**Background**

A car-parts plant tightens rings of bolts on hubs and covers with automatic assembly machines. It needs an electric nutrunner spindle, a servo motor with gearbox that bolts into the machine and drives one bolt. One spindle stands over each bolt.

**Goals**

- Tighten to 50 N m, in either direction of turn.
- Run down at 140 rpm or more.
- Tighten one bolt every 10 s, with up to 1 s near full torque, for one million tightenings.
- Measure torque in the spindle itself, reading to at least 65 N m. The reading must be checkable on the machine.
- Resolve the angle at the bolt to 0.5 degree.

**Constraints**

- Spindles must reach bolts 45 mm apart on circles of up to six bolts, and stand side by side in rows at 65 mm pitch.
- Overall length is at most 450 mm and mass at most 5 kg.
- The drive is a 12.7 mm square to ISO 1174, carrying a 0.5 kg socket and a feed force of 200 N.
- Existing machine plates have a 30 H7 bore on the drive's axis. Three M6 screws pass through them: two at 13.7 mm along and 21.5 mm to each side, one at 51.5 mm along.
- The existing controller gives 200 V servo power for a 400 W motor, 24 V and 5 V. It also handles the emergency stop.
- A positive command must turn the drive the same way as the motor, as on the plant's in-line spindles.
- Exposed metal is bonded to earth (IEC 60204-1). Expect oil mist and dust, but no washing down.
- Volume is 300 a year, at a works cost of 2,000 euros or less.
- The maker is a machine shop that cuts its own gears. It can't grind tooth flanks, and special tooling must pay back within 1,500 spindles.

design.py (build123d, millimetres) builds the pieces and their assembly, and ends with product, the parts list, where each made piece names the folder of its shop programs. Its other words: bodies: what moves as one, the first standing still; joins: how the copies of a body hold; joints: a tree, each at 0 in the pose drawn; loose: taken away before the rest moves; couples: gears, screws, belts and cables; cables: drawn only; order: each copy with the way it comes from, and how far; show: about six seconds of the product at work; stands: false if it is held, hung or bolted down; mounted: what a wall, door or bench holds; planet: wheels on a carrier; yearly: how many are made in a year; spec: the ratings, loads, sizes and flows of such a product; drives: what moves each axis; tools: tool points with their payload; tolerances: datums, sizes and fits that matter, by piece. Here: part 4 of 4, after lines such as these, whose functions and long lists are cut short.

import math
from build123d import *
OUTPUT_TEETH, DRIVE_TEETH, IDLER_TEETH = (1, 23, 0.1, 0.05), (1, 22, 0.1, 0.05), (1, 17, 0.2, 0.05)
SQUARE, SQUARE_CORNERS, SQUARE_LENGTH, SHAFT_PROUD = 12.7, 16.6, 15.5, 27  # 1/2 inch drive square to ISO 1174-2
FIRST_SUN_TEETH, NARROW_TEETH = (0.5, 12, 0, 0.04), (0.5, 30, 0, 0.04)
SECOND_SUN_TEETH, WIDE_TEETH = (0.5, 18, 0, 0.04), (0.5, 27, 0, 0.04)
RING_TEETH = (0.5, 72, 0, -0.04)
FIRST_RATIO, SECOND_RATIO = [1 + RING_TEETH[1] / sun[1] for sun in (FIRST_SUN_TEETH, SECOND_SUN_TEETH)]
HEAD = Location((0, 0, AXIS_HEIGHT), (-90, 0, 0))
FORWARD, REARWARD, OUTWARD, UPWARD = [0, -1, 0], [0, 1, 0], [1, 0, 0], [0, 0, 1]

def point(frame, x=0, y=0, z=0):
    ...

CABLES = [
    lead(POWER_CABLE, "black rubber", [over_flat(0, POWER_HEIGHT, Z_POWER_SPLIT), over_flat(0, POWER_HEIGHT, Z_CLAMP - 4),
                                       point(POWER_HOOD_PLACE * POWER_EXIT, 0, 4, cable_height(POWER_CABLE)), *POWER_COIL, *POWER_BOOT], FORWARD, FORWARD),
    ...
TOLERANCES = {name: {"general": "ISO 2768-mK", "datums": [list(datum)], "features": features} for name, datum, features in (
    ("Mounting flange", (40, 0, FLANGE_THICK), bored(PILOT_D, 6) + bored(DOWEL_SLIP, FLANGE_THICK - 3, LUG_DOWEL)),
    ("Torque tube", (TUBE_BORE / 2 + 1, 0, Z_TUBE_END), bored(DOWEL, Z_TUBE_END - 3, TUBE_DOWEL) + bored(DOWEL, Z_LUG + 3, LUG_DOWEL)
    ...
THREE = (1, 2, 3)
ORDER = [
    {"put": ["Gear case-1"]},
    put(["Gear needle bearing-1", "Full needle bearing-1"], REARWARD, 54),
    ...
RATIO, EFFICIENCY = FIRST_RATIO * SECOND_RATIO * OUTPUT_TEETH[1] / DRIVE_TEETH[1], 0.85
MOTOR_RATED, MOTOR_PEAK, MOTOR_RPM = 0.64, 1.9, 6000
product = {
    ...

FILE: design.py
    "couples": [
        {"follows": "idler", "drive": "spindle", "ratio": -OUTPUT_TEETH[1] / IDLER_TEETH[1], "between": ["Idler gear-1", "Output shaft-1"]},
        {"follows": "output carrier", "drive": "idler", "ratio": -IDLER_TEETH[1] / DRIVE_TEETH[1], "between": ["Offset gear-1", "Idler gear-1"]},
        *[{"follows": f"wide planet {n}", "drive": "output carrier", "ratio": -RING_TEETH[1] / WIDE_TEETH[1], "planet": True,
           "between": [f"Wide planet-{n}", "Reducer case-1"]} for n in THREE],
        {"follows": "first carrier", "drive": "output carrier", "ratio": SECOND_RATIO, "planet": True, "between": ["Second sun-1", "Wide planet-1"]},
        *[{"follows": f"narrow planet {n}", "drive": "first carrier", "ratio": -RING_TEETH[1] / NARROW_TEETH[1], "planet": True,
           "between": [f"Narrow planet-{n}", "Reducer case-1"]} for n in THREE],
        {"follows": "rotor", "drive": "first carrier", "ratio": FIRST_RATIO, "planet": True, "between": ["First sun-1", "Narrow planet-1"]},
    ],
    "drives": [{"joint": "spindle", "by": ["Stator-1", "Rotor magnet-1"], "rated": round(MOTOR_RATED * RATIO * EFFICIENCY, 1),
                "peak": round(MOTOR_PEAK * RATIO * EFFICIENCY), "speed": round(6 * MOTOR_RPM / RATIO), "brake": False}],
    "tools": [{"on": "Output shaft-1", "at": point(HEAD, z=-SHAFT_PROUD), "payload_kg": 0.5}],
    "tolerances": TOLERANCES,
    "cables": CABLES,
    "order": ORDER,
    "show": [{"move": {"spacer": 40}, "seconds": 0.5}, {"move": {"spindle": 60}, "seconds": 1, "steady": True}, {"move": {"spindle": 1500}, "seconds": 2, "steady": True},
             {"move": {"spindle": 1620}, "seconds": 1}, {"move": {"spindle": 1710}, "seconds": 1.5}, {"move": {"spindle": 1700}, "seconds": 0.5}],
    "stands": False,
    "mounted": ["Mounting flange-1"],
    "spec": {"grams": 3800, "volts": 200, "watts": 400,
             "loads": [{"joint": "spindle", "newton_metres": 50}, {"on": "Output shaft-1", "newtons": 200, "way": REARWARD, "at": point(HEAD, z=-SHAFT_PROUD)}]},
}
